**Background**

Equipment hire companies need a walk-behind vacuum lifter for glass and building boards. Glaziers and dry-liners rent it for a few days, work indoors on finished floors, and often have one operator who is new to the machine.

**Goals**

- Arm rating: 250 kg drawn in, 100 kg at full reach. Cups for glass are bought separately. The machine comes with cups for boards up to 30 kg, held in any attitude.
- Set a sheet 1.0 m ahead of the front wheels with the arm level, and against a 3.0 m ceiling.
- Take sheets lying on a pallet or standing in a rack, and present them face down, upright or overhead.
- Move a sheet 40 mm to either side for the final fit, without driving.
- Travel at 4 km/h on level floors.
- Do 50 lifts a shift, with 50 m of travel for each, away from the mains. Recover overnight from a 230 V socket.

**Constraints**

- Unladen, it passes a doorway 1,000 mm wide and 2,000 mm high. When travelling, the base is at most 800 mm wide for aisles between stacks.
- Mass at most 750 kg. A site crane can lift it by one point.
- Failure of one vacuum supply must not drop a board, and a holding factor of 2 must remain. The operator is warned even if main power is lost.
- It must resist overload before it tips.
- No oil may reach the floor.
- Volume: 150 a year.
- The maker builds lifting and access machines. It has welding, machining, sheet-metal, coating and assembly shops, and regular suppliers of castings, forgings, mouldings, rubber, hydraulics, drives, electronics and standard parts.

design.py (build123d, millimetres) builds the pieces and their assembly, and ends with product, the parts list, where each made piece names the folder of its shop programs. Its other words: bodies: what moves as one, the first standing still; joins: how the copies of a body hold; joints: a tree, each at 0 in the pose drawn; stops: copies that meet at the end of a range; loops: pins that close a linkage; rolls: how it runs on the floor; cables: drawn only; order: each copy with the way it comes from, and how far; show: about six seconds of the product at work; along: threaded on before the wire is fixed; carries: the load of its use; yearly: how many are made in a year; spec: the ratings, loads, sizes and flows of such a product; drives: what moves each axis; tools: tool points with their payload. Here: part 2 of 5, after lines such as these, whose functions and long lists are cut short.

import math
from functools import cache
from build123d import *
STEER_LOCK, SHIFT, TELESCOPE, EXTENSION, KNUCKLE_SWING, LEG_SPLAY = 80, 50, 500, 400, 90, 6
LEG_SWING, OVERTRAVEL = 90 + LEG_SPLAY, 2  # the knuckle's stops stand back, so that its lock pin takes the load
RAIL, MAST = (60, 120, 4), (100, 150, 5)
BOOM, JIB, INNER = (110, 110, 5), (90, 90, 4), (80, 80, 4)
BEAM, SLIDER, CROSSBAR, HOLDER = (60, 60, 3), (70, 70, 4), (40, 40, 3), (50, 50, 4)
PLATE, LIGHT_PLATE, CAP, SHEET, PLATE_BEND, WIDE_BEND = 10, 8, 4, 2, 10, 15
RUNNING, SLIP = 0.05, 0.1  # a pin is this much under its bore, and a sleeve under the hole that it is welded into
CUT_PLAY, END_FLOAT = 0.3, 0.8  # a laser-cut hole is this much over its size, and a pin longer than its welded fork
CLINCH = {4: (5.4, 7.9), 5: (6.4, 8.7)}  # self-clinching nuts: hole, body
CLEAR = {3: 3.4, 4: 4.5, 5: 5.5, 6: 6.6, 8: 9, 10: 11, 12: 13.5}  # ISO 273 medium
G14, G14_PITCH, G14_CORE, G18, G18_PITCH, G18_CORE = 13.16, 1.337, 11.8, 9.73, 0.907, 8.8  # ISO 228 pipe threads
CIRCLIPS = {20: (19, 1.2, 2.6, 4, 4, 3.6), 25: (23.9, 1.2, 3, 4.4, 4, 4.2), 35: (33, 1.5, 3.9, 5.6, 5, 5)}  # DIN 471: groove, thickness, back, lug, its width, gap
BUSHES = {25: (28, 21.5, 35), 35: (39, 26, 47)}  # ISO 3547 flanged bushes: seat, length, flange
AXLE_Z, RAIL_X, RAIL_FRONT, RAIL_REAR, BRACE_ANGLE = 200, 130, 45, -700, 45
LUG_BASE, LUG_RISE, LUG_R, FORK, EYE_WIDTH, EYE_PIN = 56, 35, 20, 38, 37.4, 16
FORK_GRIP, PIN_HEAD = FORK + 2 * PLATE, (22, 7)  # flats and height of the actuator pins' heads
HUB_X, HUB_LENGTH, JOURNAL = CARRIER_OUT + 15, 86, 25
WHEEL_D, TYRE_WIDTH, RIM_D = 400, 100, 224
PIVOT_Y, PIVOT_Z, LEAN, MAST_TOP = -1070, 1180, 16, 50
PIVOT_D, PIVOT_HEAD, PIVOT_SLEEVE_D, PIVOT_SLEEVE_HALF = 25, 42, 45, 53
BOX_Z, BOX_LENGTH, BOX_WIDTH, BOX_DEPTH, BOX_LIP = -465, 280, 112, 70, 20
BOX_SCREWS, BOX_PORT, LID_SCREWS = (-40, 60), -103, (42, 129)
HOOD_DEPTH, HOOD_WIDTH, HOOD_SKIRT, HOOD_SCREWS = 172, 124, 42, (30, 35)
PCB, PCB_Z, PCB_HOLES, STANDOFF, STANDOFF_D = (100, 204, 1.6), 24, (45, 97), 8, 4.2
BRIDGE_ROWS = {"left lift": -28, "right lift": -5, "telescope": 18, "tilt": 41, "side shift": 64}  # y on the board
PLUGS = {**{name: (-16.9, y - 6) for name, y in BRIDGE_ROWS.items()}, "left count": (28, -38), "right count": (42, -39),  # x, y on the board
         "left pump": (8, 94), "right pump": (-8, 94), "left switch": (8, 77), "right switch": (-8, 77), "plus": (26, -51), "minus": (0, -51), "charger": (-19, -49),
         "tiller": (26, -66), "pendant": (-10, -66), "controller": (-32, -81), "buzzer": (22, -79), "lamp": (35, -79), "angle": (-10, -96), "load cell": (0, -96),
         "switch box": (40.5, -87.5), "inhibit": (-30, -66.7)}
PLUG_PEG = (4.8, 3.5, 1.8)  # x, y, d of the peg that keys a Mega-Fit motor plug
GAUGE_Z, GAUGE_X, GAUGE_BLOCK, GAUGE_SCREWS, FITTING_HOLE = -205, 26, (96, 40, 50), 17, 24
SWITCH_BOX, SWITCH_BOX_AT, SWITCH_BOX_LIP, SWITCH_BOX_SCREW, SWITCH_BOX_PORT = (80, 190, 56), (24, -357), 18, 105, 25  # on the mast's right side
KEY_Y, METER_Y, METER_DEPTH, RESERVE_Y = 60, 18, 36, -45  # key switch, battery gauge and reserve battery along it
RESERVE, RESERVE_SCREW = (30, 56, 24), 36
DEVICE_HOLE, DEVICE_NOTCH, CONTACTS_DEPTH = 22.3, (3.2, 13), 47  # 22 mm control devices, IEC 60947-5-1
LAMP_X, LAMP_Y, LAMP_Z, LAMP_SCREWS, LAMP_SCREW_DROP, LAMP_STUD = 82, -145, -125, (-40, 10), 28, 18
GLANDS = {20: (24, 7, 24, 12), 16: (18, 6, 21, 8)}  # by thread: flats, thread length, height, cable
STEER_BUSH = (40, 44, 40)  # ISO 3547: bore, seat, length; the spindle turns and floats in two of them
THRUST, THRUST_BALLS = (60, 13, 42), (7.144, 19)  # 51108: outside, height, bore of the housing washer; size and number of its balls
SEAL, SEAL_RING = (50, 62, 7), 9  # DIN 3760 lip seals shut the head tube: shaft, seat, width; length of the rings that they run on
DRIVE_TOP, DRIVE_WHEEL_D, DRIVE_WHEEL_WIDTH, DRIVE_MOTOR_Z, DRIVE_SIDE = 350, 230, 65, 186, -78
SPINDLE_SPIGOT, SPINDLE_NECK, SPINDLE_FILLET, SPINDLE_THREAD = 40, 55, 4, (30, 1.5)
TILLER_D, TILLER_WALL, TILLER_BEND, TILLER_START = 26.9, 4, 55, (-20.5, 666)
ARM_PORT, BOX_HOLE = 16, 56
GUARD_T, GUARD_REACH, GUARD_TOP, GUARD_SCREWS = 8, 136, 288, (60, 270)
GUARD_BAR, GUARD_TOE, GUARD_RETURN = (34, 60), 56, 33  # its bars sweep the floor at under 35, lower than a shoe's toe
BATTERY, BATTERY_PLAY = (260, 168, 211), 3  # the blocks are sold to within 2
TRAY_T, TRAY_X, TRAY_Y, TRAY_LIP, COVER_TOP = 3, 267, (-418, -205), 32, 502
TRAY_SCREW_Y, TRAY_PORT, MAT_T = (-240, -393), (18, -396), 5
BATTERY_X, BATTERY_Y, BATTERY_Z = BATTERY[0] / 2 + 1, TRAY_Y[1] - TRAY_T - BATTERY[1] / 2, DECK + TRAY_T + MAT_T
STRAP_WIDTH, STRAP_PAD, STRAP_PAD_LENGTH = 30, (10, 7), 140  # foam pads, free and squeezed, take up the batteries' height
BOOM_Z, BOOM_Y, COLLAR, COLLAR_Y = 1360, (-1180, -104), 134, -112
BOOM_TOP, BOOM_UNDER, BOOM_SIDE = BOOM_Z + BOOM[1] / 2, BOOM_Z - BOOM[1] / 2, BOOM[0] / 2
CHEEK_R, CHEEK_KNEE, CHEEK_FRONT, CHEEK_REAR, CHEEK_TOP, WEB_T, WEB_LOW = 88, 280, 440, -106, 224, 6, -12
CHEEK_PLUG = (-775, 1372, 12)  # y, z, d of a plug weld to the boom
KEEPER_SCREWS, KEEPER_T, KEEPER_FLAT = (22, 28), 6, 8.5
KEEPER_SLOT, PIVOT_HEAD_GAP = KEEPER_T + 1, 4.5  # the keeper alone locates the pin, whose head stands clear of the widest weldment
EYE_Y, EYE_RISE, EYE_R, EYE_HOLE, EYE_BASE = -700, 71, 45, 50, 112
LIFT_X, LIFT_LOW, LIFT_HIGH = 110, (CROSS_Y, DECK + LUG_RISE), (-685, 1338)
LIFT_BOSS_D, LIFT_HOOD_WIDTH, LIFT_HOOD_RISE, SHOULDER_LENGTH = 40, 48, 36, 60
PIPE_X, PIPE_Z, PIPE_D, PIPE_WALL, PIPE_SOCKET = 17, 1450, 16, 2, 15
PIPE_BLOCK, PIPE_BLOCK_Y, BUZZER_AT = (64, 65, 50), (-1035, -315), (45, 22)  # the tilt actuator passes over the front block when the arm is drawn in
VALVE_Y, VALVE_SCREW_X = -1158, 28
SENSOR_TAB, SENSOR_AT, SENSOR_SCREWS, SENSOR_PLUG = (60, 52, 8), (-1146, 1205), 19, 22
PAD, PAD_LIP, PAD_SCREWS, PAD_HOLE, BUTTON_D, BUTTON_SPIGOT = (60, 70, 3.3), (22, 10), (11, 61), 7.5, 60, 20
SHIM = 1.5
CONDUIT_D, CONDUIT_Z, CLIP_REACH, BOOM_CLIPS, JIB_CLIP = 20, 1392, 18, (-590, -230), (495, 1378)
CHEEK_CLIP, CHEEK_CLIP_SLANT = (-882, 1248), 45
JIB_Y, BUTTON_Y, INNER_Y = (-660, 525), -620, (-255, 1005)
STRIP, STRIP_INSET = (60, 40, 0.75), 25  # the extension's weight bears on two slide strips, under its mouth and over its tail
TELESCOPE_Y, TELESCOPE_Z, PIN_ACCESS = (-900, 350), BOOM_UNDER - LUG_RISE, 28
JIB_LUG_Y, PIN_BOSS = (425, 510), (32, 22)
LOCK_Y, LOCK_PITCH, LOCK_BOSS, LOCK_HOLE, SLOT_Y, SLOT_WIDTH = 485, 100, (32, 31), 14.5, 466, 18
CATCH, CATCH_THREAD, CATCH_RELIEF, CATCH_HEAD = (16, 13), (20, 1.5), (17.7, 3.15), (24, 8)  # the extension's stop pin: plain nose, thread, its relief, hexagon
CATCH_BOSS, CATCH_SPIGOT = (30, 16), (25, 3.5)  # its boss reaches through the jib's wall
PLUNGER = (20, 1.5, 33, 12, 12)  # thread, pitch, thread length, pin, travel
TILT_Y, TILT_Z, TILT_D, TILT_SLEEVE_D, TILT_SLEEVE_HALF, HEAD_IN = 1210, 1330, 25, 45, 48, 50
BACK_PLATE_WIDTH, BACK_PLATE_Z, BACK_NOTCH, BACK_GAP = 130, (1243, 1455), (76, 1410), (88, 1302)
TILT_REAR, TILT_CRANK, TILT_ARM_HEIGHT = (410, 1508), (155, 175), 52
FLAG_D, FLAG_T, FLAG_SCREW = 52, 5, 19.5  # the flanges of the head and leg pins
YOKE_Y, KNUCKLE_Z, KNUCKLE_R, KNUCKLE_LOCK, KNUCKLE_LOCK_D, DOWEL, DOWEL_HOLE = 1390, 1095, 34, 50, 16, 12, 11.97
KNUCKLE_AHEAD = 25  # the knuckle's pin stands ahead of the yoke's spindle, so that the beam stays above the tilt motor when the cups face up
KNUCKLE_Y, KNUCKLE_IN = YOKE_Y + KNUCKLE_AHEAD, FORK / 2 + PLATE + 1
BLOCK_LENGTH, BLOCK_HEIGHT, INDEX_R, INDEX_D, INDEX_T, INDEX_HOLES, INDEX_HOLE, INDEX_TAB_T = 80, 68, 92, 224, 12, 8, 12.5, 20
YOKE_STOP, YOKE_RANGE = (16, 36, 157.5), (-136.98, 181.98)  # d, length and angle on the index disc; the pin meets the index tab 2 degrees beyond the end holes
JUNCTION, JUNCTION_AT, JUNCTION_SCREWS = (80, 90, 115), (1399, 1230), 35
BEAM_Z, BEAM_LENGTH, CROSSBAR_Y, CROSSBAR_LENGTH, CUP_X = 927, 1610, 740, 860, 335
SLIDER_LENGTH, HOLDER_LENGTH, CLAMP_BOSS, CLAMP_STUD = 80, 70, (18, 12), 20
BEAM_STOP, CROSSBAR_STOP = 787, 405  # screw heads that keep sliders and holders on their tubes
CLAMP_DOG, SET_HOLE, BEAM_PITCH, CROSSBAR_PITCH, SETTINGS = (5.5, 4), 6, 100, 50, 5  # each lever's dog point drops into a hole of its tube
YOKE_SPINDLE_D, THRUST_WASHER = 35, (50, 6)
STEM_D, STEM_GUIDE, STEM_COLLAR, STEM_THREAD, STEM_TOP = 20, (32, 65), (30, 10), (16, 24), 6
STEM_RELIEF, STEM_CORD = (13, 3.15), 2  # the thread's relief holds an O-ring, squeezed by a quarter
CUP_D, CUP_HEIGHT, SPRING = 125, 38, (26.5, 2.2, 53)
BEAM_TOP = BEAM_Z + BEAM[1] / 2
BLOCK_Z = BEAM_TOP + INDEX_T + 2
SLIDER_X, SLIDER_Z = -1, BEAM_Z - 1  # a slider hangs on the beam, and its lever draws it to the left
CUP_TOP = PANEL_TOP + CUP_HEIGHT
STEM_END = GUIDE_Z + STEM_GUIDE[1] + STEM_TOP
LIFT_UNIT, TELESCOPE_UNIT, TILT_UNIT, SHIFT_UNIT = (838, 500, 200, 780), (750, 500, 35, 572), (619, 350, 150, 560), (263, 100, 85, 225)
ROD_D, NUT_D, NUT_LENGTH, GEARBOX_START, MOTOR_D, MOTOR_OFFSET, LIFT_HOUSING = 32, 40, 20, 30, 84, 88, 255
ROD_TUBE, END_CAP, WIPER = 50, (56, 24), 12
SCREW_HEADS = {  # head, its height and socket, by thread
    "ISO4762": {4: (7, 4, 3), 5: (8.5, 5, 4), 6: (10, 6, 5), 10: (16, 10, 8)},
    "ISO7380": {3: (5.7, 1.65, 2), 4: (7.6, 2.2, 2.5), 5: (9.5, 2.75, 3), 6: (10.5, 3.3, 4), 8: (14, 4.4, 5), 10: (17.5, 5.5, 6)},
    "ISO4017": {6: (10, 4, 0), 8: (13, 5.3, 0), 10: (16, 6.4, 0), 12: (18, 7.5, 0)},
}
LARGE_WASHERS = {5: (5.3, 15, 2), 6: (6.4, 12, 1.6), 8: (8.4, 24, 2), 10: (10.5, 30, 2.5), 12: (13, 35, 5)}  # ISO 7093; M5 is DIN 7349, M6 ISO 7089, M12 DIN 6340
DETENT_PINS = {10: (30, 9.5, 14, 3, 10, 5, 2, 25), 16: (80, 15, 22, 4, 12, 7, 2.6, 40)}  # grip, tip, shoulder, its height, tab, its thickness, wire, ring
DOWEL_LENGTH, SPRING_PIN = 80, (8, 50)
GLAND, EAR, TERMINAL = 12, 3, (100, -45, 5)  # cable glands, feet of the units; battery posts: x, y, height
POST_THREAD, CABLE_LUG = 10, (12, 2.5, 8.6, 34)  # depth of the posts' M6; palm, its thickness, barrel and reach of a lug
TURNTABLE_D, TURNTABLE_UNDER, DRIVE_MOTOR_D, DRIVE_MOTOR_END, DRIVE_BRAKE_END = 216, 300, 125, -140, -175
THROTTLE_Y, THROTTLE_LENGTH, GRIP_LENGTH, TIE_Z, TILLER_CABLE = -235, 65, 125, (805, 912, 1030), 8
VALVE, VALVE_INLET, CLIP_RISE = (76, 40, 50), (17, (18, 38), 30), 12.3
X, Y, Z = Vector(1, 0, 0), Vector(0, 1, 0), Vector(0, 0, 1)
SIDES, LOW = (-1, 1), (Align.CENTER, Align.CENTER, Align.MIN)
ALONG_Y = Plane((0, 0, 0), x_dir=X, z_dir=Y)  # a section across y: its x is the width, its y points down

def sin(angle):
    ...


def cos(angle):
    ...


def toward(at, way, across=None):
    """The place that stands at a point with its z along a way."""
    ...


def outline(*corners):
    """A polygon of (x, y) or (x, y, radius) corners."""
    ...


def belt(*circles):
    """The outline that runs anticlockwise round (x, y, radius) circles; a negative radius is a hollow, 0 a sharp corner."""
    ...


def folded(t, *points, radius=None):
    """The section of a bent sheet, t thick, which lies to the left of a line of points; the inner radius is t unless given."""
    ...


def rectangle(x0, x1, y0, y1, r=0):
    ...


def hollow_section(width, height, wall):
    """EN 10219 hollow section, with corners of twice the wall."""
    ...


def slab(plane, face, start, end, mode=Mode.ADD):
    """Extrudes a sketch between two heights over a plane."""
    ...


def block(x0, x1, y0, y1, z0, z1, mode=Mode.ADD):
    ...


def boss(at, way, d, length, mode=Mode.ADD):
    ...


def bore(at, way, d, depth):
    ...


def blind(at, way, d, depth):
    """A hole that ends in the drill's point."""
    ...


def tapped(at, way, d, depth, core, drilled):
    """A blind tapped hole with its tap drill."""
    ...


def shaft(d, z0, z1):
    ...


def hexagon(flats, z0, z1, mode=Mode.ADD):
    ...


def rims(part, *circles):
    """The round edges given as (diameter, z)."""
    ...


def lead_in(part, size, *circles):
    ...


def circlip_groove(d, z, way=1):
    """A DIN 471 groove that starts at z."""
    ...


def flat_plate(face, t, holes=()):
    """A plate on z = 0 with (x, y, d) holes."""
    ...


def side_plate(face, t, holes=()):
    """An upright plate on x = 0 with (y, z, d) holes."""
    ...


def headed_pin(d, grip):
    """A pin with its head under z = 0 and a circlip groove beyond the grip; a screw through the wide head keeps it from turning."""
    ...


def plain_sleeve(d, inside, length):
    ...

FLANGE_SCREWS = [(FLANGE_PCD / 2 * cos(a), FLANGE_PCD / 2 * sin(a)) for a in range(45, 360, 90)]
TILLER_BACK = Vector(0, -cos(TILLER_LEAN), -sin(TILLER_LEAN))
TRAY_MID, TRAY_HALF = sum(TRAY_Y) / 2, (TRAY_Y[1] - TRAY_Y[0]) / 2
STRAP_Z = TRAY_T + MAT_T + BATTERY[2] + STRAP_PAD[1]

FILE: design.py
def make_battery_mat():
    holes = [(s * RAIL_X, TRAY_SCREW_Y[0] - BATTERY_Y, 18) for s in SIDES]
    return flat_plate(rectangle(4 - BATTERY[0], BATTERY[0] - 4, 2 - BATTERY[1] / 2, BATTERY[1] / 2 - 4, 5), MAT_T, holes)


def make_battery_strap():
    back, screw = BATTERY_Y - BATTERY[1] / 2 - BATTERY_PLAY - TRAY_MID, TRAY_SCREW_Y[1] - TRAY_MID
    with BuildPart() as strap:
        slab(Plane.YZ, folded(SHEET, (screw - 10, TRAY_T), (back, TRAY_T), (back, STRAP_Z), (TRAY_HALF + 2, STRAP_Z)), -STRAP_WIDTH / 2, STRAP_WIDTH / 2)
        bore((0, screw, TRAY_T), Z, CLEAR[8], SHEET)
    return strap.part


def make_strap_pad():
    return flat_plate(rectangle(-STRAP_WIDTH / 2, STRAP_WIDTH / 2, -STRAP_PAD_LENGTH / 2, STRAP_PAD_LENGTH / 2, 3), STRAP_PAD[0])


# ---------------------------------------------------------------- control box and fittings, about their seat on the mast

PCB_SCREWS = [(s * PCB_HOLES[0], k * PCB_HOLES[1]) for s in SIDES for k in (-1, 0, 1)]
LID_HOLES = [(s * LID_SCREWS[0], k * LID_SCREWS[1]) for s in SIDES for k in SIDES]


def make_control_box():
    t, half, lip, wide = SHEET, BOX_LENGTH / 2, BOX_DEPTH - SHEET, BOX_WIDTH / 2 - 2 * SHEET
    with BuildPart() as box:
        slab(Plane.YZ, folded(t, (lip, half - BOX_LIP), (lip, half), (0, half), (0, -half), (lip, -half), (lip, BOX_LIP - half)), -wide, wide)
        bore((0, 0, BOX_PORT), Y, BOX_HOLE, t)
        for z in BOX_SCREWS:
            bore((0, 0, z), Y, CLEAR[5], t)
        for x, z in PCB_SCREWS:
            bore((x, 0, PCB_Z + z), Y, STANDOFF_D, t)
        for x, z in LID_HOLES:
            bore((x, lip, z), -Y, CLINCH[4][0], t)
        for s in SIDES:
            bore((s * HOOD_SCREWS[0], HOOD_SCREWS[1], half), -Z, CLINCH[4][0], t)
    return box.part


def make_control_lid():
    half = BOX_WIDTH / 2
    with BuildPart() as lid:
        slab(Plane.XY, folded(SHEET, (half, 1), (half, BOX_DEPTH), (-half, BOX_DEPTH), (-half, 1)), -BOX_LENGTH / 2, BOX_LENGTH / 2)
        for x, z in LID_HOLES:
            bore((x, BOX_DEPTH, z), -Y, CLEAR[4], SHEET)
    return lid.part


def make_hood():
    t, half = SHEET, HOOD_WIDTH / 2
    with BuildPart() as hood:
        slab(Plane.XZ, folded(t, (half, -HOOD_SKIRT), (half, t), (-half, t), (-half, -HOOD_SKIRT)), 2 * t + 1 - HOOD_DEPTH, -1)
        slab(Plane.YZ, folded(t, (HOOD_DEPTH, -HOOD_SKIRT), (HOOD_DEPTH, t), (1, t)), 2 * t + 1 - half, half - 2 * t - 1)
        for s in SIDES:
            bore((s * HOOD_SCREWS[0], HOOD_SCREWS[1], 0), Z, CLEAR[4], t)
    return hood.part


RESERVE_HOLES = [RESERVE_Y + s * RESERVE_SCREW for s in SIDES]


def make_switch_box():
    """Stands on z = 0, on a lip at each end."""
    t, side, end, top = SHEET, SWITCH_BOX[0] / 2 - SHEET, SWITCH_BOX[1] / 2 - SHEET, SWITCH_BOX[2] - SHEET
    lip, relief = end + t + SWITCH_BOX_LIP, t + 1
    with BuildPart() as box:
        slab(Plane.YZ, folded(t, (-lip, 0), (-end, 0), (-end, top), (end, top), (end, 0), (lip, 0)), relief - side, side - relief)
        slab(Plane.XZ, folded(t, (-side, 0.5), (-side, top), (side, top), (side, 0.5)), relief - end, end - relief)
        for s in SIDES:  # the walls reach round the corner reliefs
            block(s * side, s * (side + t), -end - t, end + t, 0.5, top - 2 * t)
            block(0.5 - side, side - 0.5, s * end, s * (end + t), 3 * t, top - 2 * t)
        for y in (KEY_Y, METER_Y):
            bore((0, y, top), Z, DEVICE_HOLE, t)
        block(-DEVICE_NOTCH[0] / 2, DEVICE_NOTCH[0] / 2, KEY_Y, KEY_Y + DEVICE_NOTCH[1], top, top + t, Mode.SUBTRACT)
        with Locations((0, RESERVE_Y, top)):
            Box(RESERVE[0] + 2 * CUT_PLAY, RESERVE[1] + 2 * CUT_PLAY, t, align=LOW, mode=Mode.SUBTRACT)
        for y in RESERVE_HOLES:
            bore((0, y, top), Z, CLINCH[4][0], t)
        for s in SIDES:
            bore((0, s * SWITCH_BOX_SCREW, 0), Z, CLEAR[5], t)
    return box.part


def make_relay_board():
    pegs = [(PLUGS[name][0] + PLUG_PEG[0], PLUGS[name][1] + PLUG_PEG[1], PLUG_PEG[2]) for name in BRIDGE_ROWS]
    return flat_plate(rectangle(-PCB[0] / 2, PCB[0] / 2, -PCB[1] / 2, PCB[1] / 2), PCB[2], [(x, y, 3.2) for x, y in PCB_SCREWS] + pegs)


PORT_THREAD = 12


def make_gauge_block():
    """For each circuit a cross of G1/4 ports: pump, gauge, switch and boom hose."""
    wide, deep, high = GAUGE_BLOCK
    with BuildPart() as manifold:
        Box(wide, deep, high)
        for s in SIDES:
            for way, half in ((Y, deep / 2), (Z, high / 2)):
                bore(X * s * GAUGE_X - way * half, way, G14_CORE, 2 * half)
                for k in SIDES:
                    bore(X * s * GAUGE_X + way * k * half, way * -k, G14, PORT_THREAD)
            bore((0, -deep / 2, s * GAUGE_SCREWS), Y, CLEAR[5], deep)
    return manifold.part


def make_lamp_bracket():
    reach, rear, front = LAMP_X - MAST[0] / 2, LAMP_Y - 16, LAMP_SCREWS[1] + 15
    with BuildPart() as bracket:
        slab(Plane.XZ, folded(CAP, (reach + 16, 0), (0, 0), (0, -LAMP_SCREW_DROP - 12)), -front, -rear)
        fillet(bracket.edges().filter_by(Axis.Z).group_by(Axis.X)[-1], 16)
        bore((reach, LAMP_Y, 0), -Z, CLEAR[10], CAP)
        for y in LAMP_SCREWS:
            bore((0, y, -LAMP_SCREW_DROP), X, CLEAR[5], CAP)
    return bracket.part


# ---------------------------------------------------------------- boom; tubes lie about their axis, with y as in the product

AROUND = (-Z, X, Z, -X)  # the four walls of a tube along y
PAD_SCREW_Z = BOOM_SIDE - BOOM[2] - PAD_SCREWS[1]  # from the boom's inner wall


def make_boom():
    """Its tube is ordered with the inner weld bead taken off."""
    half, wall = BOOM_SIDE, BOOM[2]
    with BuildPart() as tube:
        slab(ALONG_Y, hollow_section(*BOOM), *BOOM_Y)
        for y in BOOM_CLIPS:
            bore((-half, y, CONDUIT_Z - CLIP_REACH - BOOM_Z), X, 4, wall)
        for s in SIDES:
            bore((s * VALVE_SCREW_X, VALVE_Y, half), -Z, 5, wall)
    return tube.part


def make_boom_collar():
    with BuildPart() as collar:
        with BuildSketch():
            RectangleRounded(COLLAR, COLLAR, 20)
            RectangleRounded(BOOM[0] + CUT_PLAY, BOOM[1] + CUT_PLAY, 2 * BOOM[2], mode=Mode.SUBTRACT)
            with PolarLocations(PAD_SCREWS[1], len(AROUND)):
                with GridLocations(0, 2 * PAD_SCREWS[0], 1, 2):
                    Circle(5 / 2, mode=Mode.SUBTRACT)  # M5 for the mouth pads
        extrude(amount=PLATE)
    return collar.part


def make_boom_cap():
    return flat_plate(rectangle(2 - BOOM_SIDE, BOOM_SIDE - 2, 2 - BOOM_SIDE, BOOM_SIDE - 2, 8), CAP)


def cheek(holes):
    """Its nose runs on along the boom's flank, and carries the lift boss."""
    under, hollow = BOOM_UNDER - PIVOT_Z, 40
    face = belt((0, 0, CHEEK_R), (CHEEK_KNEE + 15, under - hollow, -hollow), (CHEEK_FRONT - 20, under + 20, 20), (CHEEK_FRONT - 20, CHEEK_TOP - 20, 20),
                (CHEEK_REAR + 6, CHEEK_TOP - 6, 6), (CHEEK_REAR + 40, WEB_LOW - 4, 40))
    welds = [(y - PIVOT_Y, z - PIVOT_Z, d) for y, z, d in ((*LIFT_HIGH, LIFT_BOSS_D + CUT_PLAY), CHEEK_PLUG)]
    return side_plate(face, PLATE, [(0, 0, PIVOT_D), *welds, *holes])


ON_CHEEK_CLIP = toward((-BOOM_SIDE - PLATE, *CHEEK_CLIP), -X, Vector(0, -sin(CHEEK_CLIP_SLANT), cos(CHEEK_CLIP_SLANT)))


def make_left_cheek():
    screw = (ON_CHEEK_CLIP * Pos(CLIP_REACH, 0, 0)).position
    return cheek([(screw.Y - PIVOT_Y, screw.Z - PIVOT_Z, 4)])


def make_right_cheek():
    access = (TELESCOPE_Y[0] - PIVOT_Y, TELESCOPE_Z - PIVOT_Z, PIN_ACCESS)  # for the telescope's rear pin
    return cheek([access, *[(s * KEEPER_SCREWS[0], KEEPER_SCREWS[1], 8) for s in SIDES]])


def make_cheek_web():
    return flat_plate(rectangle(-BOOM_SIDE, BOOM_SIDE, WEB_LOW, BOOM_UNDER - PIVOT_Z), WEB_T)


CHEEK_OUT = BOOM_SIDE + PLATE
KEEPER_AT = PIVOT_HEAD_GAP + 2 * CHEEK_OUT + KEEPER_T / 2  # from the pin's head to the middle of its slot


def make_boom_pin():
    end = KEEPER_AT + KEEPER_SLOT / 2 + 8
    with BuildPart() as pin:
        shaft(PIVOT_HEAD, -8, 0)
        shaft(PIVOT_D - RUNNING, 0, end)
        lead_in(pin, 1.5, (PIVOT_HEAD, -8), (PIVOT_D - RUNNING, end))
        block(-PIVOT_D, PIVOT_D, KEEPER_FLAT, PIVOT_D, KEEPER_AT - KEEPER_SLOT / 2, KEEPER_AT + KEEPER_SLOT / 2, Mode.SUBTRACT)  # slot for a DIN 15058 keeper
    return pin.part


def make_keeper():
    half, rise = KEEPER_SCREWS
    return side_plate(rectangle(-half - 14, half + 14, KEEPER_FLAT + 0.2, rise + 14, 4), KEEPER_T, [(s * half, rise, CLEAR[8]) for s in SIDES])


def make_lifting_eye():
    return side_plate(belt((-EYE_BASE / 2, 0, 0), (EYE_BASE / 2, 0, 0), (0, EYE_RISE, EYE_R)), PLATE, [(0, EYE_RISE, EYE_HOLE)])


LIFT_BOSS_LENGTH = LIFT_X - FORK / 2 - BOOM_SIDE
LIFT_HOOD_REACH = LIFT_X + FORK / 2 + LIGHT_PLATE - CHEEK_OUT
SHOULDER_SEAT = PLATE + LIFT_HOOD_REACH - SHOULDER_LENGTH


def screw_seat(d, length, seat):
    """A boss for an ISO 7379 shoulder screw, whose shoulder stops at the seat."""
    with BuildPart() as body:
        shaft(d, 0, length)
        bore((0, 0, 0), Z, 12, seat)
        bore((0, 0, seat), Z, EYE_PIN, length)
        lead_in(body, 0.5, (d, length), (EYE_PIN, length))
    return body.part


def make_lift_boss():
    return screw_seat(LIFT_BOSS_D, LIFT_BOSS_LENGTH, SHOULDER_SEAT)


PIN_SEAT = PIN_BOSS[1] + FORK_GRIP + END_FLOAT - SHOULDER_LENGTH


def make_pin_boss():
    return screw_seat(*PIN_BOSS, PIN_SEAT)


def make_lift_hood():
    with BuildPart() as hood:
        slab(Plane.XZ, folded(LIGHT_PLATE, (LIFT_HOOD_REACH, -24), (LIFT_HOOD_REACH, LIFT_HOOD_RISE), (0, LIFT_HOOD_RISE), radius=PLATE_BEND), -LIFT_HOOD_WIDTH / 2, LIFT_HOOD_WIDTH / 2)
        fillet(hood.edges().filter_by(Axis.X).group_by(Axis.Z)[0], 20)
        bore((LIFT_HOOD_REACH, 0, 0), -X, EYE_PIN + 0.25, LIGHT_PLATE)
    return hood.part


PIPE_RISE = PIPE_Z - BOOM_TOP
PIPE_Y = (PIPE_BLOCK_Y[0] - PIPE_SOCKET, PIPE_BLOCK_Y[1] + PIPE_SOCKET)


def pipe_block(buzzer):
    """The pipes end in sockets at y = 0; G1/4 ports lie at the far end."""
    wide, long, high = PIPE_BLOCK
    with BuildPart() as end:
        block(-wide / 2, wide / 2, 0, long, 0, high)
        for s in SIDES:
            bore((s * PIPE_X, 0, PIPE_RISE), Y, G14_CORE, long)
            blind((s * PIPE_X, 0, PIPE_RISE), Y, PIPE_D + 0.25, PIPE_SOCKET)
            bore((s * PIPE_X, long, PIPE_RISE), -Y, G14, PORT_THREAD)
        if buzzer:
            tapped((wide / 2, *BUZZER_AT), -X, 6, 12, 5, 16)
    return end.part


def make_front_pipe_block():
    return pipe_block(False)


def make_rear_pipe_block():
    return pipe_block(True)


def make_vacuum_pipe():
    with BuildPart() as pipe:
        shaft(PIPE_D, 0, PIPE_Y[1] - PIPE_Y[0])
        bore((0, 0, 0), Z, PIPE_D - 2 * PIPE_WALL, PIPE_Y[1] - PIPE_Y[0])
    return pipe.part


def make_sensor_tab():
    long, wide, t = SENSOR_TAB
    return flat_plate(outline((0, -wide / 2), (long, -wide / 2, 10), (long, wide / 2, 10), (0, wide / 2)), t, [(long / 2 + 4, s * SENSOR_SCREWS, 4) for s in SIDES])


def make_mouth_pad():
    """About the edge of the boom's mouth. Its lip is screwed to the collar, through holes wide enough for any shim."""
    (wide, long, t), (high, thick) = PAD, PAD_LIP
    top, front = SHIM + t, SHIM + thick
    with BuildPart() as pad:
        slab(Plane.YZ, outline((-long, top), (-long, SHIM + 1), (1 - long, SHIM), (SHIM, SHIM), (SHIM, top - high), (front, top - high), (front, top)), -wide / 2, wide / 2)
        for s in SIDES:
            bore((s * PAD_SCREWS[0], SHIM, PAD_SCREW_Z), Y, PAD_HOLE, thick)
    return pad.part


def make_mouth_shim():
    with BuildPart() as shim:
        slab(Plane.YZ, folded(SHIM, (-PAD[1], 0), (0, 0), (0, PAD_SCREW_Z - 6)), -PAD[0] / 2, PAD[0] / 2)
        for s in SIDES:
            bore((s * PAD_SCREWS[0], 0, PAD_SCREW_Z), Y, CLEAR[5], SHIM)
    return shim.part


def make_tail_pad():
    tip = 0.5 - SHIM - JIB[2]
    with BuildPart() as pad:
        shaft(BUTTON_D, 0, PAD[2])
        shaft(BUTTON_SPIGOT - 0.2, tip, 0)
        lead_in(pad, 1, (BUTTON_D, PAD[2]), (BUTTON_SPIGOT - 0.2, tip))
    return pad.part


def make_tail_shim():
    with BuildPart() as shim:
        shaft(BUTTON_D, 0, SHIM)
        Hole((BUTTON_SPIGOT + CUT_PLAY) / 2)
    return shim.part


# ---------------------------------------------------------------- jib, hand extension and head

def make_jib():
    half, wall = JIB[0] / 2, JIB[2]
    with BuildPart() as tube:
        slab(ALONG_Y, hollow_section(*JIB), *JIB_Y)
        for out in AROUND:
            bore(out * half + Y * BUTTON_Y, -out, BUTTON_SPIGOT, wall)
        bore((half, LOCK_Y, 0), -X, PLUNGER[0] + 1, wall)
        bore((0, SLOT_Y, -half), Z, CATCH_SPIGOT[0], wall)
        bore((-half, JIB_CLIP[0], JIB_CLIP[1] - CLIP_REACH - BOOM_Z), X, 4, wall)
    return tube.part


def make_jib_lug():
    rear, front = (y - TELESCOPE_Y[1] for y in JIB_LUG_Y)
    top = BOOM_Z - JIB[1] / 2 - TELESCOPE_Z
    return side_plate(belt((0, 0, LUG_R), (rear - 20, 10, 30), (front, top, 0), (rear, top, 0), (rear - 10, LUG_R + 10, -10)), PLATE, [(0, 0, EYE_PIN)])


def make_lock_boss():
    with BuildPart() as seat:
        shaft(LOCK_BOSS[0], 0, LOCK_BOSS[1])
        bore((0, 0, 0), Z, PLUNGER[0], LOCK_BOSS[1])
        lead_in(seat, 0.5, (LOCK_BOSS[0], LOCK_BOSS[1]))
    return seat.part


def make_extension_boss():
    spigot = (CATCH_SPIGOT[0] - SLIP, -CATCH_SPIGOT[1])
    with BuildPart() as seat:
        shaft(CATCH_BOSS[0], 0, CATCH_BOSS[1])
        shaft(*spigot, 0)
        lead_in(seat, 0.5, CATCH_BOSS, spigot)
        Hole(CATCH_THREAD[0] / 2)
    return seat.part


CATCH_GRIP = CATCH_BOSS[1] + CATCH_SPIGOT[1]


def make_extension_stop():
    """Its plain nose reaches right through the extension's slot; it goes in with thread locker."""
    tip = -CATCH_GRIP - CATCH[1]
    with BuildPart() as pin:
        hexagon(CATCH_HEAD[0], 0, CATCH_HEAD[1])
        shaft(CATCH_RELIEF[0], -CATCH_RELIEF[1], 0)
        shaft(CATCH_THREAD[0], -CATCH_GRIP, -CATCH_RELIEF[1])
        shaft(CATCH[0], tip, -CATCH_GRIP)
        fillet(rims(pin, (CATCH[0], -CATCH_GRIP)), 0.8)
        lead_in(pin, 1, (CATCH_THREAD[0], -CATCH_GRIP), (CATCH[0], tip))
    return pin.part


SLOT_LENGTH = EXTENSION + CATCH[0]


def make_extension():
    half, wall = INNER[0] / 2, INNER[2]
    with BuildPart() as tube:
        slab(ALONG_Y, hollow_section(*INNER), *INNER_Y)
        for y in range(LOCK_Y, LOCK_Y + EXTENSION + 1, LOCK_PITCH):
            bore((half, y, 0), -X, LOCK_HOLE, wall)
        with BuildSketch(Plane.XY.offset(-half)):
            with Locations((0, SLOT_Y + EXTENSION / 2)):
                SlotOverall(SLOT_LENGTH, SLOT_WIDTH, rotation=90)
        extrude(amount=wall, mode=Mode.SUBTRACT)
    return tube.part


def make_back_plate():
    half, notch, gap = BACK_PLATE_WIDTH / 2, BACK_NOTCH[0] / 2, BACK_GAP[0] / 2
    low, high, floor, roof = (z - BOOM_Z for z in (*BACK_PLATE_Z, BACK_NOTCH[1], BACK_GAP[1]))
    right = [(gap, roof, 8), (gap, low, 5), (half, low, 5), (half, high, 5), (notch, high, 5), (notch, floor, 5)]
    return flat_plate(outline(*right, *[(-x, y, r) for x, y, r in reversed(right)]), PLATE)


def make_head_cheek():
    rear, low, high = INNER_Y[1] + PLATE - TILT_Y, BACK_PLATE_Z[0] + 3 - TILT_Z, BACK_PLATE_Z[1] - 3 - TILT_Z
    return side_plate(belt((rear, high, 0), (rear, low, 0), (-80, low + 30, 30), (10, 0, 58), (rear + 20, high - 30, 30)), PLATE, [(0, 0, TILT_D), (0, -FLAG_SCREW, 6)])


TILT_ARM_REAR = TILT_REAR[0] - LUG_RISE - PLATE
ARM_POST_Y = JIB_Y[1] + EXTENSION  # the posts meet the jib when the extension is pushed in


def make_tilt_arm():
    rear, post, front = (y - TILT_REAR[0] for y in (TILT_ARM_REAR, ARM_POST_Y, INNER_Y[1]))
    half, foot = TILT_ARM_HEIGHT / 2, BOOM_Z - 28 - TILT_REAR[1]
    face = outline((rear, -half, 4), (post, -half, 20), (post, foot, 4), (front, foot), (front, half, 40), (rear, half, 4))
    return side_plate(face, LIGHT_PLATE, [(0, 0, PIN_ACCESS)])


def make_tilt_bridge():
    return flat_plate(rectangle(-INNER[0] / 2, INNER[0] / 2, -LUG_BASE / 2, LUG_BASE / 2), PLATE)


TILT_GRIP, KNUCKLE_GRIP = 2 * (HEAD_IN + PLATE), 2 * (KNUCKLE_IN + PLATE)


def make_tilt_pin():
    return headed_pin(TILT_D, TILT_GRIP)


def make_tilt_sleeve():
    return plain_sleeve(TILT_SLEEVE_D - SLIP, BUSHES[TILT_D][0], 2 * TILT_SLEEVE_HALF)


KNUCKLE_AT = (KNUCKLE_Y - TILT_Y, KNUCKLE_Z - TILT_Z)
LOCK_OFFSET = KNUCKLE_LOCK * cos(45)


def make_tilt_lever():
    (y, z), r = KNUCKLE_AT, KNUCKLE_R
    face = belt((0, 0, 42), (y - 50, z + 50, r), (y, z, r), (y, z + 50, r), (*TILT_CRANK, 24))
    holes = [(0, 0, TILT_SLEEVE_D + CUT_PLAY - SLIP), (*TILT_CRANK, EYE_PIN), (y, z, TILT_D), (y - LOCK_OFFSET, z + LOCK_OFFSET, KNUCKLE_LOCK_D + 0.25), (120, -20, 90)]
    return side_plate(face, PLATE, holes + [(JUNCTION_AT[0] - TILT_Y, JUNCTION_AT[1] + s * JUNCTION_SCREWS - TILT_Z, 6) for s in SIDES])


STOP_OFFSET = KNUCKLE_R + DOWEL / 2
DOWELS = [tuple(Vector(35, s * STOP_OFFSET).rotate(Axis.Z, turn + s * OVERTRAVEL))[:2] for s, turn in ((1, 135), (-1, 0))]  # they meet the lever's edges at both ends of the swing


def make_knuckle_plate():
    foot = BLOCK_Z + 14 - KNUCKLE_Z
    settings = [(KNUCKLE_LOCK * cos(45 + a), KNUCKLE_LOCK * sin(45 + a)) for a in (0, KNUCKLE_SWING / 2, KNUCKLE_SWING)]  # in the middle one a pane stays plumb through the whole lift
    face = belt(*[(s * 24 - KNUCKLE_AHEAD, foot, 8) for s in SIDES], (*DOWELS[1], 20), *[(y, z, 24) for y, z in settings], (*DOWELS[0], 18))
    locks = [(y, z, KNUCKLE_LOCK_D + 0.25) for y, z in settings]
    return side_plate(face, PLATE, [(0, 0, TILT_D), (0, -FLAG_SCREW, 6), *locks, *[(y, z, DOWEL_HOLE) for y, z in DOWELS]])


def make_knuckle_pin():
    return headed_pin(TILT_D, KNUCKLE_GRIP)


def make_spindle_block():
    with BuildPart() as housing:
        Box(2 * KNUCKLE_IN, BLOCK_LENGTH, BLOCK_HEIGHT, align=LOW)
        bore((0, 0, 0), Z, BUSHES[YOKE_SPINDLE_D][0], BLOCK_HEIGHT)
    return housing.part


INDEX_SEAT = BEAM_TOP + INDEX_T + 1 + PLUNGER[2]


def make_index_tab():
    root = KNUCKLE_IN + PLATE - INDEX_R
    return flat_plate(belt((root, 26, 0), (root, -26, 0), (0, 0, 24)), INDEX_TAB_T, [(0, 0, PLUNGER[0])])


# ---------------------------------------------------------------- yoke

def make_yoke_beam():
    with BuildPart() as tube:
        slab(ALONG_Y, hollow_section(*BEAM), -BEAM_LENGTH / 2, BEAM_LENGTH / 2)
        bore((0, 0, -BEAM[1] / 2), Z, YOKE_SPINDLE_D, BEAM[1])
        for s in SIDES:
            for n in range(SETTINGS):
                bore((-BEAM[0] / 2, s * (CROSSBAR_Y - n * BEAM_PITCH), SLIDER_Z - BEAM_Z), X, SET_HOLE, BEAM[2])
            bore((BEAM[0] / 2, s * BEAM_STOP, 0), -X, 5, BEAM[2])
    return tube.part


SPINDLE_SHOULDER = BLOCK_Z + BLOCK_HEIGHT + 2 + END_FLOAT


def make_yoke_spindle():
    foot, shoulder = -BEAM[1] / 2 - 5, SPINDLE_SHOULDER - BEAM_Z
    with BuildPart() as spindle:
        shaft(YOKE_SPINDLE_D - RUNNING, foot, shoulder)
        shaft(20, shoulder, shoulder + 32)
        lead_in(spindle, 1, (YOKE_SPINDLE_D - RUNNING, foot), (YOKE_SPINDLE_D - RUNNING, shoulder))
        lead_in(spindle, 1.6, (20, shoulder + 32))
    return spindle.part


def make_thrust_washer():
    return plain_sleeve(THRUST_WASHER[0], 20.5, THRUST_WASHER[1])


def make_index_disc():
    with BuildPart() as disc:
        Cylinder(INDEX_D / 2, INDEX_T, align=LOW)
        Hole((YOKE_SPINDLE_D + CUT_PLAY) / 2)
        with PolarLocations(INDEX_R, INDEX_HOLES):
            Hole(INDEX_HOLE / 2)
        with PolarLocations(INDEX_R, 1, YOKE_STOP[2]):
            Hole((YOKE_STOP[0] + CUT_PLAY) / 2)
    return disc.part


def make_yoke_stop():
    """Keeps the yoke from winding up its hoses."""
    d, length, _ = YOKE_STOP
    with BuildPart() as pin:
        shaft(d, 0, length)
        lead_in(pin, 1, (d, length))
    return pin.part


def clamp_sleeve(section, length):
    with BuildPart() as sleeve:
        slab(ALONG_Y, hollow_section(*section), -length / 2, length / 2)
        bore((0, 0, section[1] / 2), -Z, CLEAR[8], section[2])
    return sleeve.part


def make_beam_slider():
    return clamp_sleeve(SLIDER, SLIDER_LENGTH)


def make_cup_holder():
    return clamp_sleeve(HOLDER, HOLDER_LENGTH)

def make_crossbar():
    with BuildPart() as tube:
        slab(Plane.YZ, hollow_section(*CROSSBAR), -CROSSBAR_LENGTH / 2, CROSSBAR_LENGTH / 2)
        for s in SIDES:
            for n in range(SETTINGS):
                bore((s * (CUP_X - n * CROSSBAR_PITCH), 0, CROSSBAR[1] / 2), -Z, SET_HOLE, CROSSBAR[2])
            bore((s * CROSSBAR_STOP, 0, CROSSBAR[1] / 2), -Z, 5, CROSSBAR[2])
    return tube.part


def make_clamp_boss():
    with BuildPart() as seat:
        shaft(CLAMP_BOSS[0], 0, CLAMP_BOSS[1])
        bore((0, 0, 0), Z, 8, CLAMP_BOSS[1])
        lead_in(seat, 0.5, CLAMP_BOSS)
    return seat.part


def make_stem_guide():
    return plain_sleeve(STEM_GUIDE[0], STEM_D, STEM_GUIDE[1])


def make_cup_stem():
    """Hollow, from the G1/8 hose fitting at the top to the M16 thread in the cup."""
    top, (thread, length) = STEM_END - CUP_TOP, STEM_THREAD
    with BuildPart() as stem:
        shaft(thread, -length, -STEM_RELIEF[1])
        shaft(STEM_RELIEF[0], -STEM_RELIEF[1], 0)
        shaft(STEM_COLLAR[0], 0, STEM_COLLAR[1])
        shaft(STEM_D - 0.1, STEM_COLLAR[1], top)
        lead_in(stem, 1, (STEM_D - 0.1, top))
        lead_in(stem, 1.2, (thread, -length))
        circlip_groove(STEM_D, top - STEM_TOP)
        bore((0, 0, -length), Z, G18_CORE, top + length)
        bore((0, 0, top), -Z, G18, 9)
    return stem.part


def make_stem_spring():
    outer, wire, fitted = SPRING
    with BuildPart() as spring:
        shaft(outer, 0, fitted)
        bore((0, 0, 0), Z, outer - 2 * wire, fitted)
    return spring.part


# ---------------------------------------------------------------- standard parts

def revolved(*corners, mode=Mode.ADD):
    """Turns a polygon of (r, z) or (r, z, radius) corners about z."""
    revolve(Plane.XZ * outline(*corners), Axis.Z, mode=mode)


def round_top(part, radius):
    fillet(part.faces().sort_by(Axis.Z)[-1].outer_wire().edges(), radius)


@cache
def make_screw(name):
    standard, size = name.split(" M")
    d, length = (int(n) for n in size.split("x"))
    across, high, socket = SCREW_HEADS[standard][d]
    with BuildPart() as screw:
        if socket:
            shaft(across, 0, high)
            round_top(screw, 0.8 * high if standard == "ISO7380" else 0.1 * d)
            hexagon(socket, 0.45 * high, high, Mode.SUBTRACT)
        else:
            hexagon(across, 0, high)
        shaft(d, -length, 0)
        lead_in(screw, 0.1 * d, (d, -length))
    return screw.part


def make_shoulder_screw():
    with BuildPart() as screw:
        shaft(24, SHOULDER_LENGTH, SHOULDER_LENGTH + 10)
        hexagon(8, SHOULDER_LENGTH + 3.4, SHOULDER_LENGTH + 10, Mode.SUBTRACT)
        shaft(15, SHOULDER_LENGTH - 2, SHOULDER_LENGTH)
        shaft(EYE_PIN, 0, SHOULDER_LENGTH - 2)
        shaft(9.57, -4, 0)
        shaft(12, -18, -4)
        lead_in(screw, 1, (24, SHOULDER_LENGTH + 10), (12, -18))
        lead_in(screw, 0.5, (EYE_PIN, 0))
    return screw.part


@cache
def make_large_washer(d):
    inside, outside, thick = LARGE_WASHERS[d]
    with BuildPart() as washer:
        shaft(outside, 0, thick)
        Hole(inside / 2)
    return washer.part


def make_yoke_nut():
    with BuildPart() as nut:
        hexagon(30, 0, 18)
        shaft(28, 18, 24)
        round_top(nut, 2)
        Hole(10)
    return nut.part


def make_lamp_nut():
    with BuildPart() as nut:
        hexagon(16, 0, 8.4)
        shaft(15, 8.4, 11.4)
        round_top(nut, 1.5)
        Hole(5)
    return nut.part


@cache
def make_clinch_nut(d):
    shank, body = CLINCH[d]
    with BuildPart() as nut:
        shaft(body, 0, 2)
        shaft(shank, -0.9, 0)
        Hole(d / 2)
    return nut.part


def make_gland(d):
    flats, length, high, cable = GLANDS[d]
    with BuildPart() as gland:
        shaft(flats - 2, 0, high)
        round_top(gland, 3)
        hexagon(flats, 9, high - 5)
        hexagon(flats, 0, 5)
        shaft(d, -length, 0)
        Hole(cable / 2)
    return gland.part


@cache
def make_stem_seal():
    with BuildPart() as ring:
        Torus((STEM_RELIEF[0] + STEM_CORD) / 2, STEM_CORD / 2)
    return ring.part


def make_bearing_nut():
    with BuildPart() as nut:
        shaft(45, 0, 7)
        Hole(SPINDLE_THREAD[0] / 2)
        with PolarLocations(22.5, 4):
            Box(4, 5, 14, mode=Mode.SUBTRACT)
    return nut.part


@cache
def make_standoff():
    with BuildPart() as standoff:
        shaft(STANDOFF_D, 0, STANDOFF)
        Hole(1.5)
    return standoff.part


@cache
def make_dowel():
    with BuildPart() as dowel:
        shaft(DOWEL, 0, DOWEL_LENGTH)
        lead_in(dowel, 1.2, (DOWEL, 0), (DOWEL, DOWEL_LENGTH))
    return dowel.part


def make_spring_pin():
    d, length = SPRING_PIN
    with BuildPart() as pin:
        revolved((d / 2 - 1.5, 0), (d / 2 - 0.75, 0), (d / 2, -1.8), (d / 2, 1.8 - length), (d / 2 - 0.75, -length), (d / 2 - 1.5, -length))
        block(-0.48, 0.48, -d, 0, -length, 0, Mode.SUBTRACT)
    return pin.part


@cache
def make_circlip(d):
    groove, thick, back, lug, wide, gap = CIRCLIPS[d]
    r, across, hanging = groove / 2, (gap + wide) / 2, (Align.CENTER, Align.MAX)
    with BuildPart() as ring:
        with BuildSketch():
            with Locations((0, 0.2 * back)):
                Circle(r + 0.8 * back)
            with Locations((-across, -0.6 * r), (across, -0.6 * r)):
                Rectangle(wide, r + lug, align=hanging)
            Circle(r + lug, mode=Mode.INTERSECT)
            Circle(r, mode=Mode.SUBTRACT)
            Rectangle(gap, r + 2 * lug, align=hanging, mode=Mode.SUBTRACT)
            with Locations(*[(s * across, -math.sqrt((r + lug - wide / 2) ** 2 - across ** 2)) for s in SIDES]):
                Circle(wide / 4, mode=Mode.SUBTRACT)  # for the pliers
        extrude(amount=thick)
    return ring.part


@cache
def make_bush(d):
    seat, length, flange = BUSHES[d]
    wall = (seat - d) / 2
    with BuildPart() as bush:
        shaft(flange, 0, wall)
        shaft(seat, wall - length, 0)
        lead_in(bush, 0.5, (seat, wall - length))
        Hole(d / 2)
    return bush.part


def make_steering_bush():
    inside, seat, length = STEER_BUSH
    with BuildPart() as bush:
        shaft(seat, 0, length)
        lead_in(bush, 0.5, (seat, 0), (seat, length))
        Hole(inside / 2)
    return bush.part


BALL_CIRCLE = (STEER_BUSH[0] + THRUST[0]) / 4


def make_thrust_race(inside):
    """A washer of the thrust bearing, with its back on z = 0."""
    (outside, high, _), ball = THRUST, THRUST_BALLS[0]
    with BuildPart() as washer:
        shaft(outside, 0, high / 2 - 2)
        bore((0, 0, 0), Z, inside, high)
        fillet(rims(washer, (outside, 0), (inside, 0)), 0.6)
        with Locations((0, 0, high / 2 + 0.02 * ball - 0.02)):
            Torus(BALL_CIRCLE, 0.52 * ball, mode=Mode.SUBTRACT)
    return washer.part


def make_ball_cage():
    ball, count = THRUST_BALLS
    with BuildPart() as cage:
        Cylinder(BALL_CIRCLE + 4.1, 2.5)
        Hole(BALL_CIRCLE - 4.1)
        with PolarLocations(BALL_CIRCLE, count):
            Sphere(ball / 2)
    return cage.part


@cache
def make_lip_seal():
    """The air side lies on z = 0."""
    r, out, wide = SEAL[0] / 2, SEAL[1] / 2, SEAL[2]
    with BuildPart() as seal:
        revolved((r + 1.5, 0), (out - 0.5, 0), (out, 0.7), (out, wide - 0.7), (out - 0.5, wide), (out - 2, wide), (out - 2, 2), (r + 2.5, 2), (r + 2.5, wide - 0.5), (r + 1.5, wide - 0.5), (r, wide - 2))
    return seal.part


@cache
def make_slide_strip():
    return flat_plate(rectangle(-STRIP[0] / 2, STRIP[0] / 2, -STRIP[1] / 2, STRIP[1] / 2), STRIP[2])


@cache
def make_cable_lug():
    wide, t, barrel, reach = CABLE_LUG
    with BuildPart() as lug:
        slab(Plane.XY, rectangle(-7.5, reach / 2, -wide / 2, wide / 2, 4), 0, t)
        boss((12, 0, barrel / 2), X, barrel, reach - 12)
        bore((reach, 0, barrel / 2), -X, 5.8, 3)
        bore((0, 0, 0), Z, 6.4, t)
    return lug.part


@cache
def make_detent_pin(d):  # the sprung ball at the tip lies flush
    grip, tip, shoulder, high, tab, flat, wire, ring = DETENT_PINS[d]
    with BuildPart() as pin:
        shaft(d, -grip - tip, high + tab)
        lead_in(pin, 0.15 * d, (d, -grip - tip))
        for s in SIDES:
            block(s * flat / 2, s * d, -d, d, high, high + tab, Mode.SUBTRACT)
        shaft(shoulder, 0, high)
        with Locations(Pos(0, 0, high + tab - 3.2 + (ring - wire) / 2) * Rot(90, 0, 0)):
            Torus((ring - wire) / 2, wire / 2)
    return pin.part


@cache
def make_plunger_body():
    d, _, length, pin, _ = PLUNGER
    with BuildPart() as body:
        shaft(d, -length, 0)
        lead_in(body, 0.9, (d, -length))
        hexagon(22, 0, 10)
        Hole(pin / 2 + 0.03)
    return body.part


@cache
def make_plunger_pin():
    _, _, length, pin, travel = PLUNGER
    with BuildPart() as plunger:
        revolved((0, 10.3), (10.2, 10.3), (10.2, 22, 8), (16.5, 29, 3), (16.5, 40, 6), (0, 42.3))
        shaft(pin - 0.03, -length - travel, 10.3)
        lead_in(plunger, 1, (pin - 0.03, -length - travel))
    return plunger.part


@cache
def make_clamping_lever():
    with BuildPart() as lever:
        shaft(18.5, 6, 26)
        round_top(lever, 3)
        slab(Plane.XZ, belt((4, 18, 6), (58, 34, 5)), -6, 6)
        shaft(13, 0, 6)
        shaft(8, -CLAMP_STUD, 0)
        lead_in(lever, 0.4, (8, -CLAMP_STUD))
        shaft(CLAMP_DOG[0], -CLAMP_STUD - CLAMP_DOG[1], -CLAMP_STUD)
        lead_in(lever, 0.8, (CLAMP_DOG[0], -CLAMP_STUD - CLAMP_DOG[1]))
    return lever.part


@cache
def make_tube_plug(section):
    side, _, wall = section
    with BuildPart() as plug:
        slab(Plane.XY, rectangle(-side / 2, side / 2, -side / 2, side / 2, 2 * wall), 0, 5)
        round_top(plug, 2)
        slab(Plane.XY, hollow_section(side - 2 * wall + 0.08, side - 2 * wall + 0.08, 1.6), -13, 0)
    return plug.part


@cache
def make_grommet(hole, wall):
    r = hole / 2
    with BuildPart() as grommet:
        revolved((r - 2, -wall - 3), (r - 0.2, -wall - 3), (r + 0.8, -wall), (r, -wall), (r, 0), (r + 2.5, 0), (r + 2.5, 2, 1), (r - 2, 2))
    return grommet.part


CLIP_LEGS = 1.8


@cache
def make_p_clip():
    with BuildPart() as clip:
        boss((0, -7, CLIP_RISE), Y, 2 * CLIP_RISE - 0.2, 14)
        slab(Plane.XY, outline((0, -6), (CLIP_REACH + 6, -6, 4), (CLIP_REACH + 6, 6, 4), (0, 6)), 0, CLIP_LEGS)
        bore((0, -7, CLIP_RISE), Y, CONDUIT_D, 14)
        bore((CLIP_REACH, 0, 0), Z, 4.3, CLIP_LEGS)
    return clip.part


TILLER_CABLE_OFFSET, TILLER_CABLE_SIDE = (TILLER_D + TILLER_CABLE) / 2 + 0.3, TILLER_BACK


@cache
def make_cable_tie():
    with BuildPart() as tie:
        slab(Plane.XY, belt((0, 0, TILLER_D / 2 + 1.3), (TILLER_CABLE_OFFSET, 0, TILLER_CABLE / 2 + 1.6)), -2.4, 2.4)
        block(TILLER_CABLE_OFFSET, TILLER_CABLE_OFFSET + 10, -3.5, 3.5, -4, 4)
        slab(Plane.XY, belt((0, 0, TILLER_D / 2), (TILLER_CABLE_OFFSET, 0, TILLER_CABLE / 2 + 0.3)), -4, 4, Mode.SUBTRACT)
    return tie.part


# ---------------------------------------------------------------- actuators: rear pin along x, rod toward +z, motor toward +y

def rear_eye():
    slab(Plane.YZ, belt((0, 0, 19), (19, GEARBOX_START, 0), (-19, GEARBOX_START, 0)), -EYE_WIDTH / 2, EYE_WIDTH / 2)
    bore((-EYE_WIDTH / 2, 0, 0), X, EYE_PIN + 0.05, EYE_WIDTH)


def rod_way(unit):
    """The room in which the screw's nut runs from stop to stop."""
    _, stroke, foot, end = unit
    bore((0, 0, foot), Z, NUT_D + 0.2, stroke + NUT_LENGTH)
    bore((0, 0, foot), Z, ROD_D + 0.1, end - foot)


@cache
def make_actuator_rod(unit):
    """About its front pin."""
    closed, _, foot, _ = unit
    with BuildPart() as rod:
        shaft(ROD_D, foot - closed, 0)
        shaft(NUT_D, foot - closed, foot - closed + NUT_LENGTH)
        boss((-EYE_WIDTH / 2, 0, 0), X, 2 * LUG_R, EYE_WIDTH)
        bore((-EYE_WIDTH / 2, 0, 0), X, EYE_PIN + 0.05, EYE_WIDTH)
    return rod.part


@cache
def make_lift_housing():
    with BuildPart() as housing:
        slab(Plane.XY, rectangle(-38, 38, -36, 124, 26), GEARBOX_START, LIFT_HOUSING)
        round_top(housing, 10)
        slab(Plane.XY, rectangle(-39.5, 39.5, -37.5, 125.5, 27), GEARBOX_START + 52, GEARBOX_START + 60)  # flange of the gear case
        boss((0, MOTOR_OFFSET, LIFT_HOUSING), Z, 20, GLAND)  # cable gland
        rear_eye()
        bore((0, 0, LIFT_UNIT[2]), Z, NUT_D + 0.2, LIFT_HOUSING)
    return housing.part


@cache
def make_lift_tube():
    with BuildPart() as tube:
        slab(Plane.XY, rectangle(-28, 28, -28, 28, 18), LIFT_HOUSING, LIFT_UNIT[3] - WIPER)
        with BuildSketch(Plane.XY.offset(LIFT_HOUSING)):  # flutes of the extrusion
            with PolarLocations(28, 4):
                with GridLocations(0, 14, 1, 2):
                    Circle(1.5)
        extrude(amount=LIFT_UNIT[3], mode=Mode.SUBTRACT)
        rod_way(LIFT_UNIT)
    return tube.part


@cache
def make_lift_wiper():
    with BuildPart() as cap:
        slab(Plane.XY, rectangle(-28.5, 28.5, -28.5, 28.5, 18), LIFT_UNIT[3] - WIPER, LIFT_UNIT[3])
        round_top(cap, 4)
        rod_way(LIFT_UNIT)
    return cap.part


MOTOR_END = {TELESCOPE_UNIT: 240, TILT_UNIT: 270, SHIFT_UNIT: 170}


def make_actuator_case(unit):
    gears, end = GEARBOX_START + 70, unit[3]
    with BuildPart() as case:
        boss((0, MOTOR_OFFSET, gears), Z, MOTOR_D - 4, MOTOR_END[unit] - gears)
        round_top(case, 16)
        slab(Plane.XY, belt((0, 0, 32), (0, MOTOR_OFFSET, MOTOR_D / 2)), GEARBOX_START, gears)
        fillet(case.faces().sort_by(Axis.Z)[0].edges(), 8)
        slab(Plane.XY, belt((0, 0, 33), (0, MOTOR_OFFSET, MOTOR_D / 2 + 1)), GEARBOX_START + 22, GEARBOX_START + 28)  # flange of the gear cover
        for s in SIDES:
            for y in (MOTOR_OFFSET / 2, MOTOR_OFFSET + 16):
                bore((s * 20, y, GEARBOX_START), Z, 10, 4)  # its sunk screws
        boss((0, MOTOR_OFFSET, gears + 22), Z, MOTOR_D - 1, 6)  # seam of the motor's can
        shaft(ROD_TUBE, gears, end - WIPER)
        if unit != TELESCOPE_UNIT:
            slab(Plane.XY, rectangle(-30, 30, 0, MOTOR_OFFSET, 6), gears, MOTOR_END[unit] - 18)  # cover of the end switches
            shaft(END_CAP[0], end - END_CAP[1], end)
        rear_eye()
        rod_way(unit)
    return case.part


def make_telescope_wiper():
    with BuildPart() as cap:
        shaft(END_CAP[0], TELESCOPE_UNIT[3] - END_CAP[1], TELESCOPE_UNIT[3])
        round_top(cap, 3)
        bore((0, 0, 0), Z, ROD_TUBE, TELESCOPE_UNIT[3] - WIPER)
        rod_way(TELESCOPE_UNIT)
    return cap.part


# ---------------------------------------------------------------- wheels

def both_halves(*half):
    """An outline that is symmetric about the middle of the hub."""
    return [(r, HUB_LENGTH / 2 + z, *radius) for r, z, *radius in half] + [(r, HUB_LENGTH / 2 - z, *radius) for r, z, *radius in reversed(half)]


RIM_SEAT = [(RIM_D / 2, 35), (RIM_D / 2 - 10, 31)]


@cache
def make_wheel_bearings():
    """Two 6205-2RS and their spacer."""
    with BuildPart() as bearings:
        revolved(*both_halves((JOURNAL / 2, HUB_LENGTH / 2), (17, HUB_LENGTH / 2), (17, 42), (26, 42), (26, 27), (16, 27)))
    return bearings.part


@cache
def make_wheel_rim():
    with BuildPart() as rim:
        revolved(*both_halves((23, 26.9), (26.05, 26.9), (26.05, 41), (31, 41), (31, 30), (48, 28, 10), (74, 9, 10), (94, 9, 4), (99, 35, 3), (RIM_D / 2, 39), *RIM_SEAT))
        for a in range(0, 360, 72):
            boss((84 * cos(a), 84 * sin(a), HUB_LENGTH / 2 - 15), Z, 13, 30)  # the bolts of the split rim
    return rim.part


@cache
def make_tyre():
    r, half = WHEEL_D / 2, TYRE_WIDTH / 2
    with BuildPart() as tyre:
        revolved(*both_halves(*reversed(RIM_SEAT), (RIM_D / 2 + 12, half - 5, 8), (r - 45, half + 1, 60), (r - 3, half - 5, 18), (r, 12)))
        for z in (-27, -9, 9, 27):
            revolved(*[(x, HUB_LENGTH / 2 + z + dz) for x, dz in ((r - 6, -1.5), (r + 1, -2.5), (r + 1, 2.5), (r - 6, 1.5))], mode=Mode.SUBTRACT)
    return tyre.part


DRIVE_AXLE, DRIVE_GLAND = Vector(0, 0, DRIVE_WHEEL_D / 2), Vector(-108, -44, DRIVE_MOTOR_Z + 65)
DRIVE_INSIDE, DRIVE_STUB, DRIVE_THREAD = -DRIVE_WHEEL_WIDTH / 2 - 3, 40, 18


def make_drive_frame():
    with BuildPart() as frame:
        shaft(TURNTABLE_D - 16, TURNTABLE_UNDER, DRIVE_TOP)
        round_top(frame, 6)
        shaft(TURNTABLE_D, TURNTABLE_UNDER, TURNTABLE_UNDER + 20)
        with Locations((0, 0, TURNTABLE_UNDER + 20)):
            with PolarLocations(TURNTABLE_D / 2 - 8, 12):
                Cylinder(7, 12, align=LOW)
        slab(Plane.YZ, belt((0, DRIVE_AXLE.Z + 8, 50), (78, 165, 0), (78, TURNTABLE_UNDER, 0), (-78, TURNTABLE_UNDER, 0), (-78, 165, 0)), DRIVE_SIDE, DRIVE_INSIDE)
        boss(DRIVE_AXLE + X * DRIVE_INSIDE, X, DRIVE_STUB, DRIVE_WHEEL_WIDTH)
        bore((0, 0, DRIVE_TOP), -Z, SPINDLE_SPIGOT, 6)
        for x, y in FLANGE_SCREWS:
            bore((x, y, DRIVE_TOP), -Z, 10, DRIVE_THREAD)
        for s in SIDES:
            bore((DRIVE_SIDE, s * GUARD_SCREWS[0], GUARD_SCREWS[1]), X, 8, DRIVE_THREAD)
    return frame.part


def make_drive_motor():
    with BuildPart() as motor:
        boss((DRIVE_SIDE, 0, DRIVE_MOTOR_Z), -X, DRIVE_MOTOR_D, DRIVE_SIDE - DRIVE_MOTOR_END)
        fillet(motor.faces().sort_by(Axis.X)[0].edges(), 5)
        block(DRIVE_MOTOR_END + 8, DRIVE_SIDE - 12, -62, -20, DRIVE_MOTOR_Z, DRIVE_MOTOR_Z + 62)  # terminal box
        block(DRIVE_MOTOR_END + 6, DRIVE_SIDE - 10, -64, -18, DRIVE_MOTOR_Z + 56, DRIVE_MOTOR_Z + 62)  # and its lid
        for x in (DRIVE_MOTOR_END + 13, DRIVE_SIDE - 17):
            boss((x, -26, DRIVE_MOTOR_Z + 62), Z, 8, 3)
        boss(DRIVE_GLAND, -Z, 22, GLAND)  # grommet of its cable
        boss((DRIVE_SIDE - 10, 0, DRIVE_MOTOR_Z), X, DRIVE_MOTOR_D + 4, 10)  # flange on the gear case
    return motor.part


def make_drive_brake():
    with BuildPart() as brake:
        boss((DRIVE_MOTOR_END, 0, DRIVE_MOTOR_Z), -X, DRIVE_MOTOR_D - 12, DRIVE_MOTOR_END - DRIVE_BRAKE_END)
        fillet(brake.faces().sort_by(Axis.X)[0].edges(), 8)
        for a in range(60, 420, 120):
            boss((DRIVE_BRAKE_END, 40 * cos(a), DRIVE_MOTOR_Z + 40 * sin(a)), -X, 9, 3)
        boss((DRIVE_BRAKE_END + 16, 0, DRIVE_MOTOR_Z), Y, 12, DRIVE_MOTOR_D / 2 + 8)  # stud of its hand release
    return brake.part


def make_drive_mudguard():
    low = GUARD_BAR[1] + 5
    side = outline((-60, TURNTABLE_UNDER), (-106, TURNTABLE_UNDER), (-124, 235, 120), (-124, low), (-119, low), (-119, 135), (-114, 185, 60), (-60, 245))
    with BuildPart() as guard:
        slab(Plane.YZ, side, DRIVE_INSIDE + 0.5, -DRIVE_INSIDE)
    return guard.part


def make_drive_wheel():
    with BuildPart() as wheel:
        shaft(DRIVE_WHEEL_D, -DRIVE_WHEEL_WIDTH / 2, DRIVE_WHEEL_WIDTH / 2)
        fillet(wheel.edges().filter_by(GeomType.CIRCLE), 14)
        revolved((40, DRIVE_WHEEL_WIDTH / 2), (48, 22), (78, 22), (84, DRIVE_WHEEL_WIDTH / 2), mode=Mode.SUBTRACT)
        Hole(DRIVE_STUB / 2 + 0.04)
    return wheel.part


# ---------------------------------------------------------------- electrical units

@cache
def make_battery():
    long, wide, high = BATTERY
    with BuildPart() as battery:
        slab(Plane.XY, rectangle(-long / 2, long / 2, -wide / 2, wide / 2, 6), 0, high)
        round_top(battery, 3)
        for s in SIDES:
            boss((s * TERMINAL[0], TERMINAL[1], high), Z, 16, TERMINAL[2])
            bore((s * TERMINAL[0], TERMINAL[1], high + TERMINAL[2]), -Z, 6, POST_THREAD)
    return battery.part
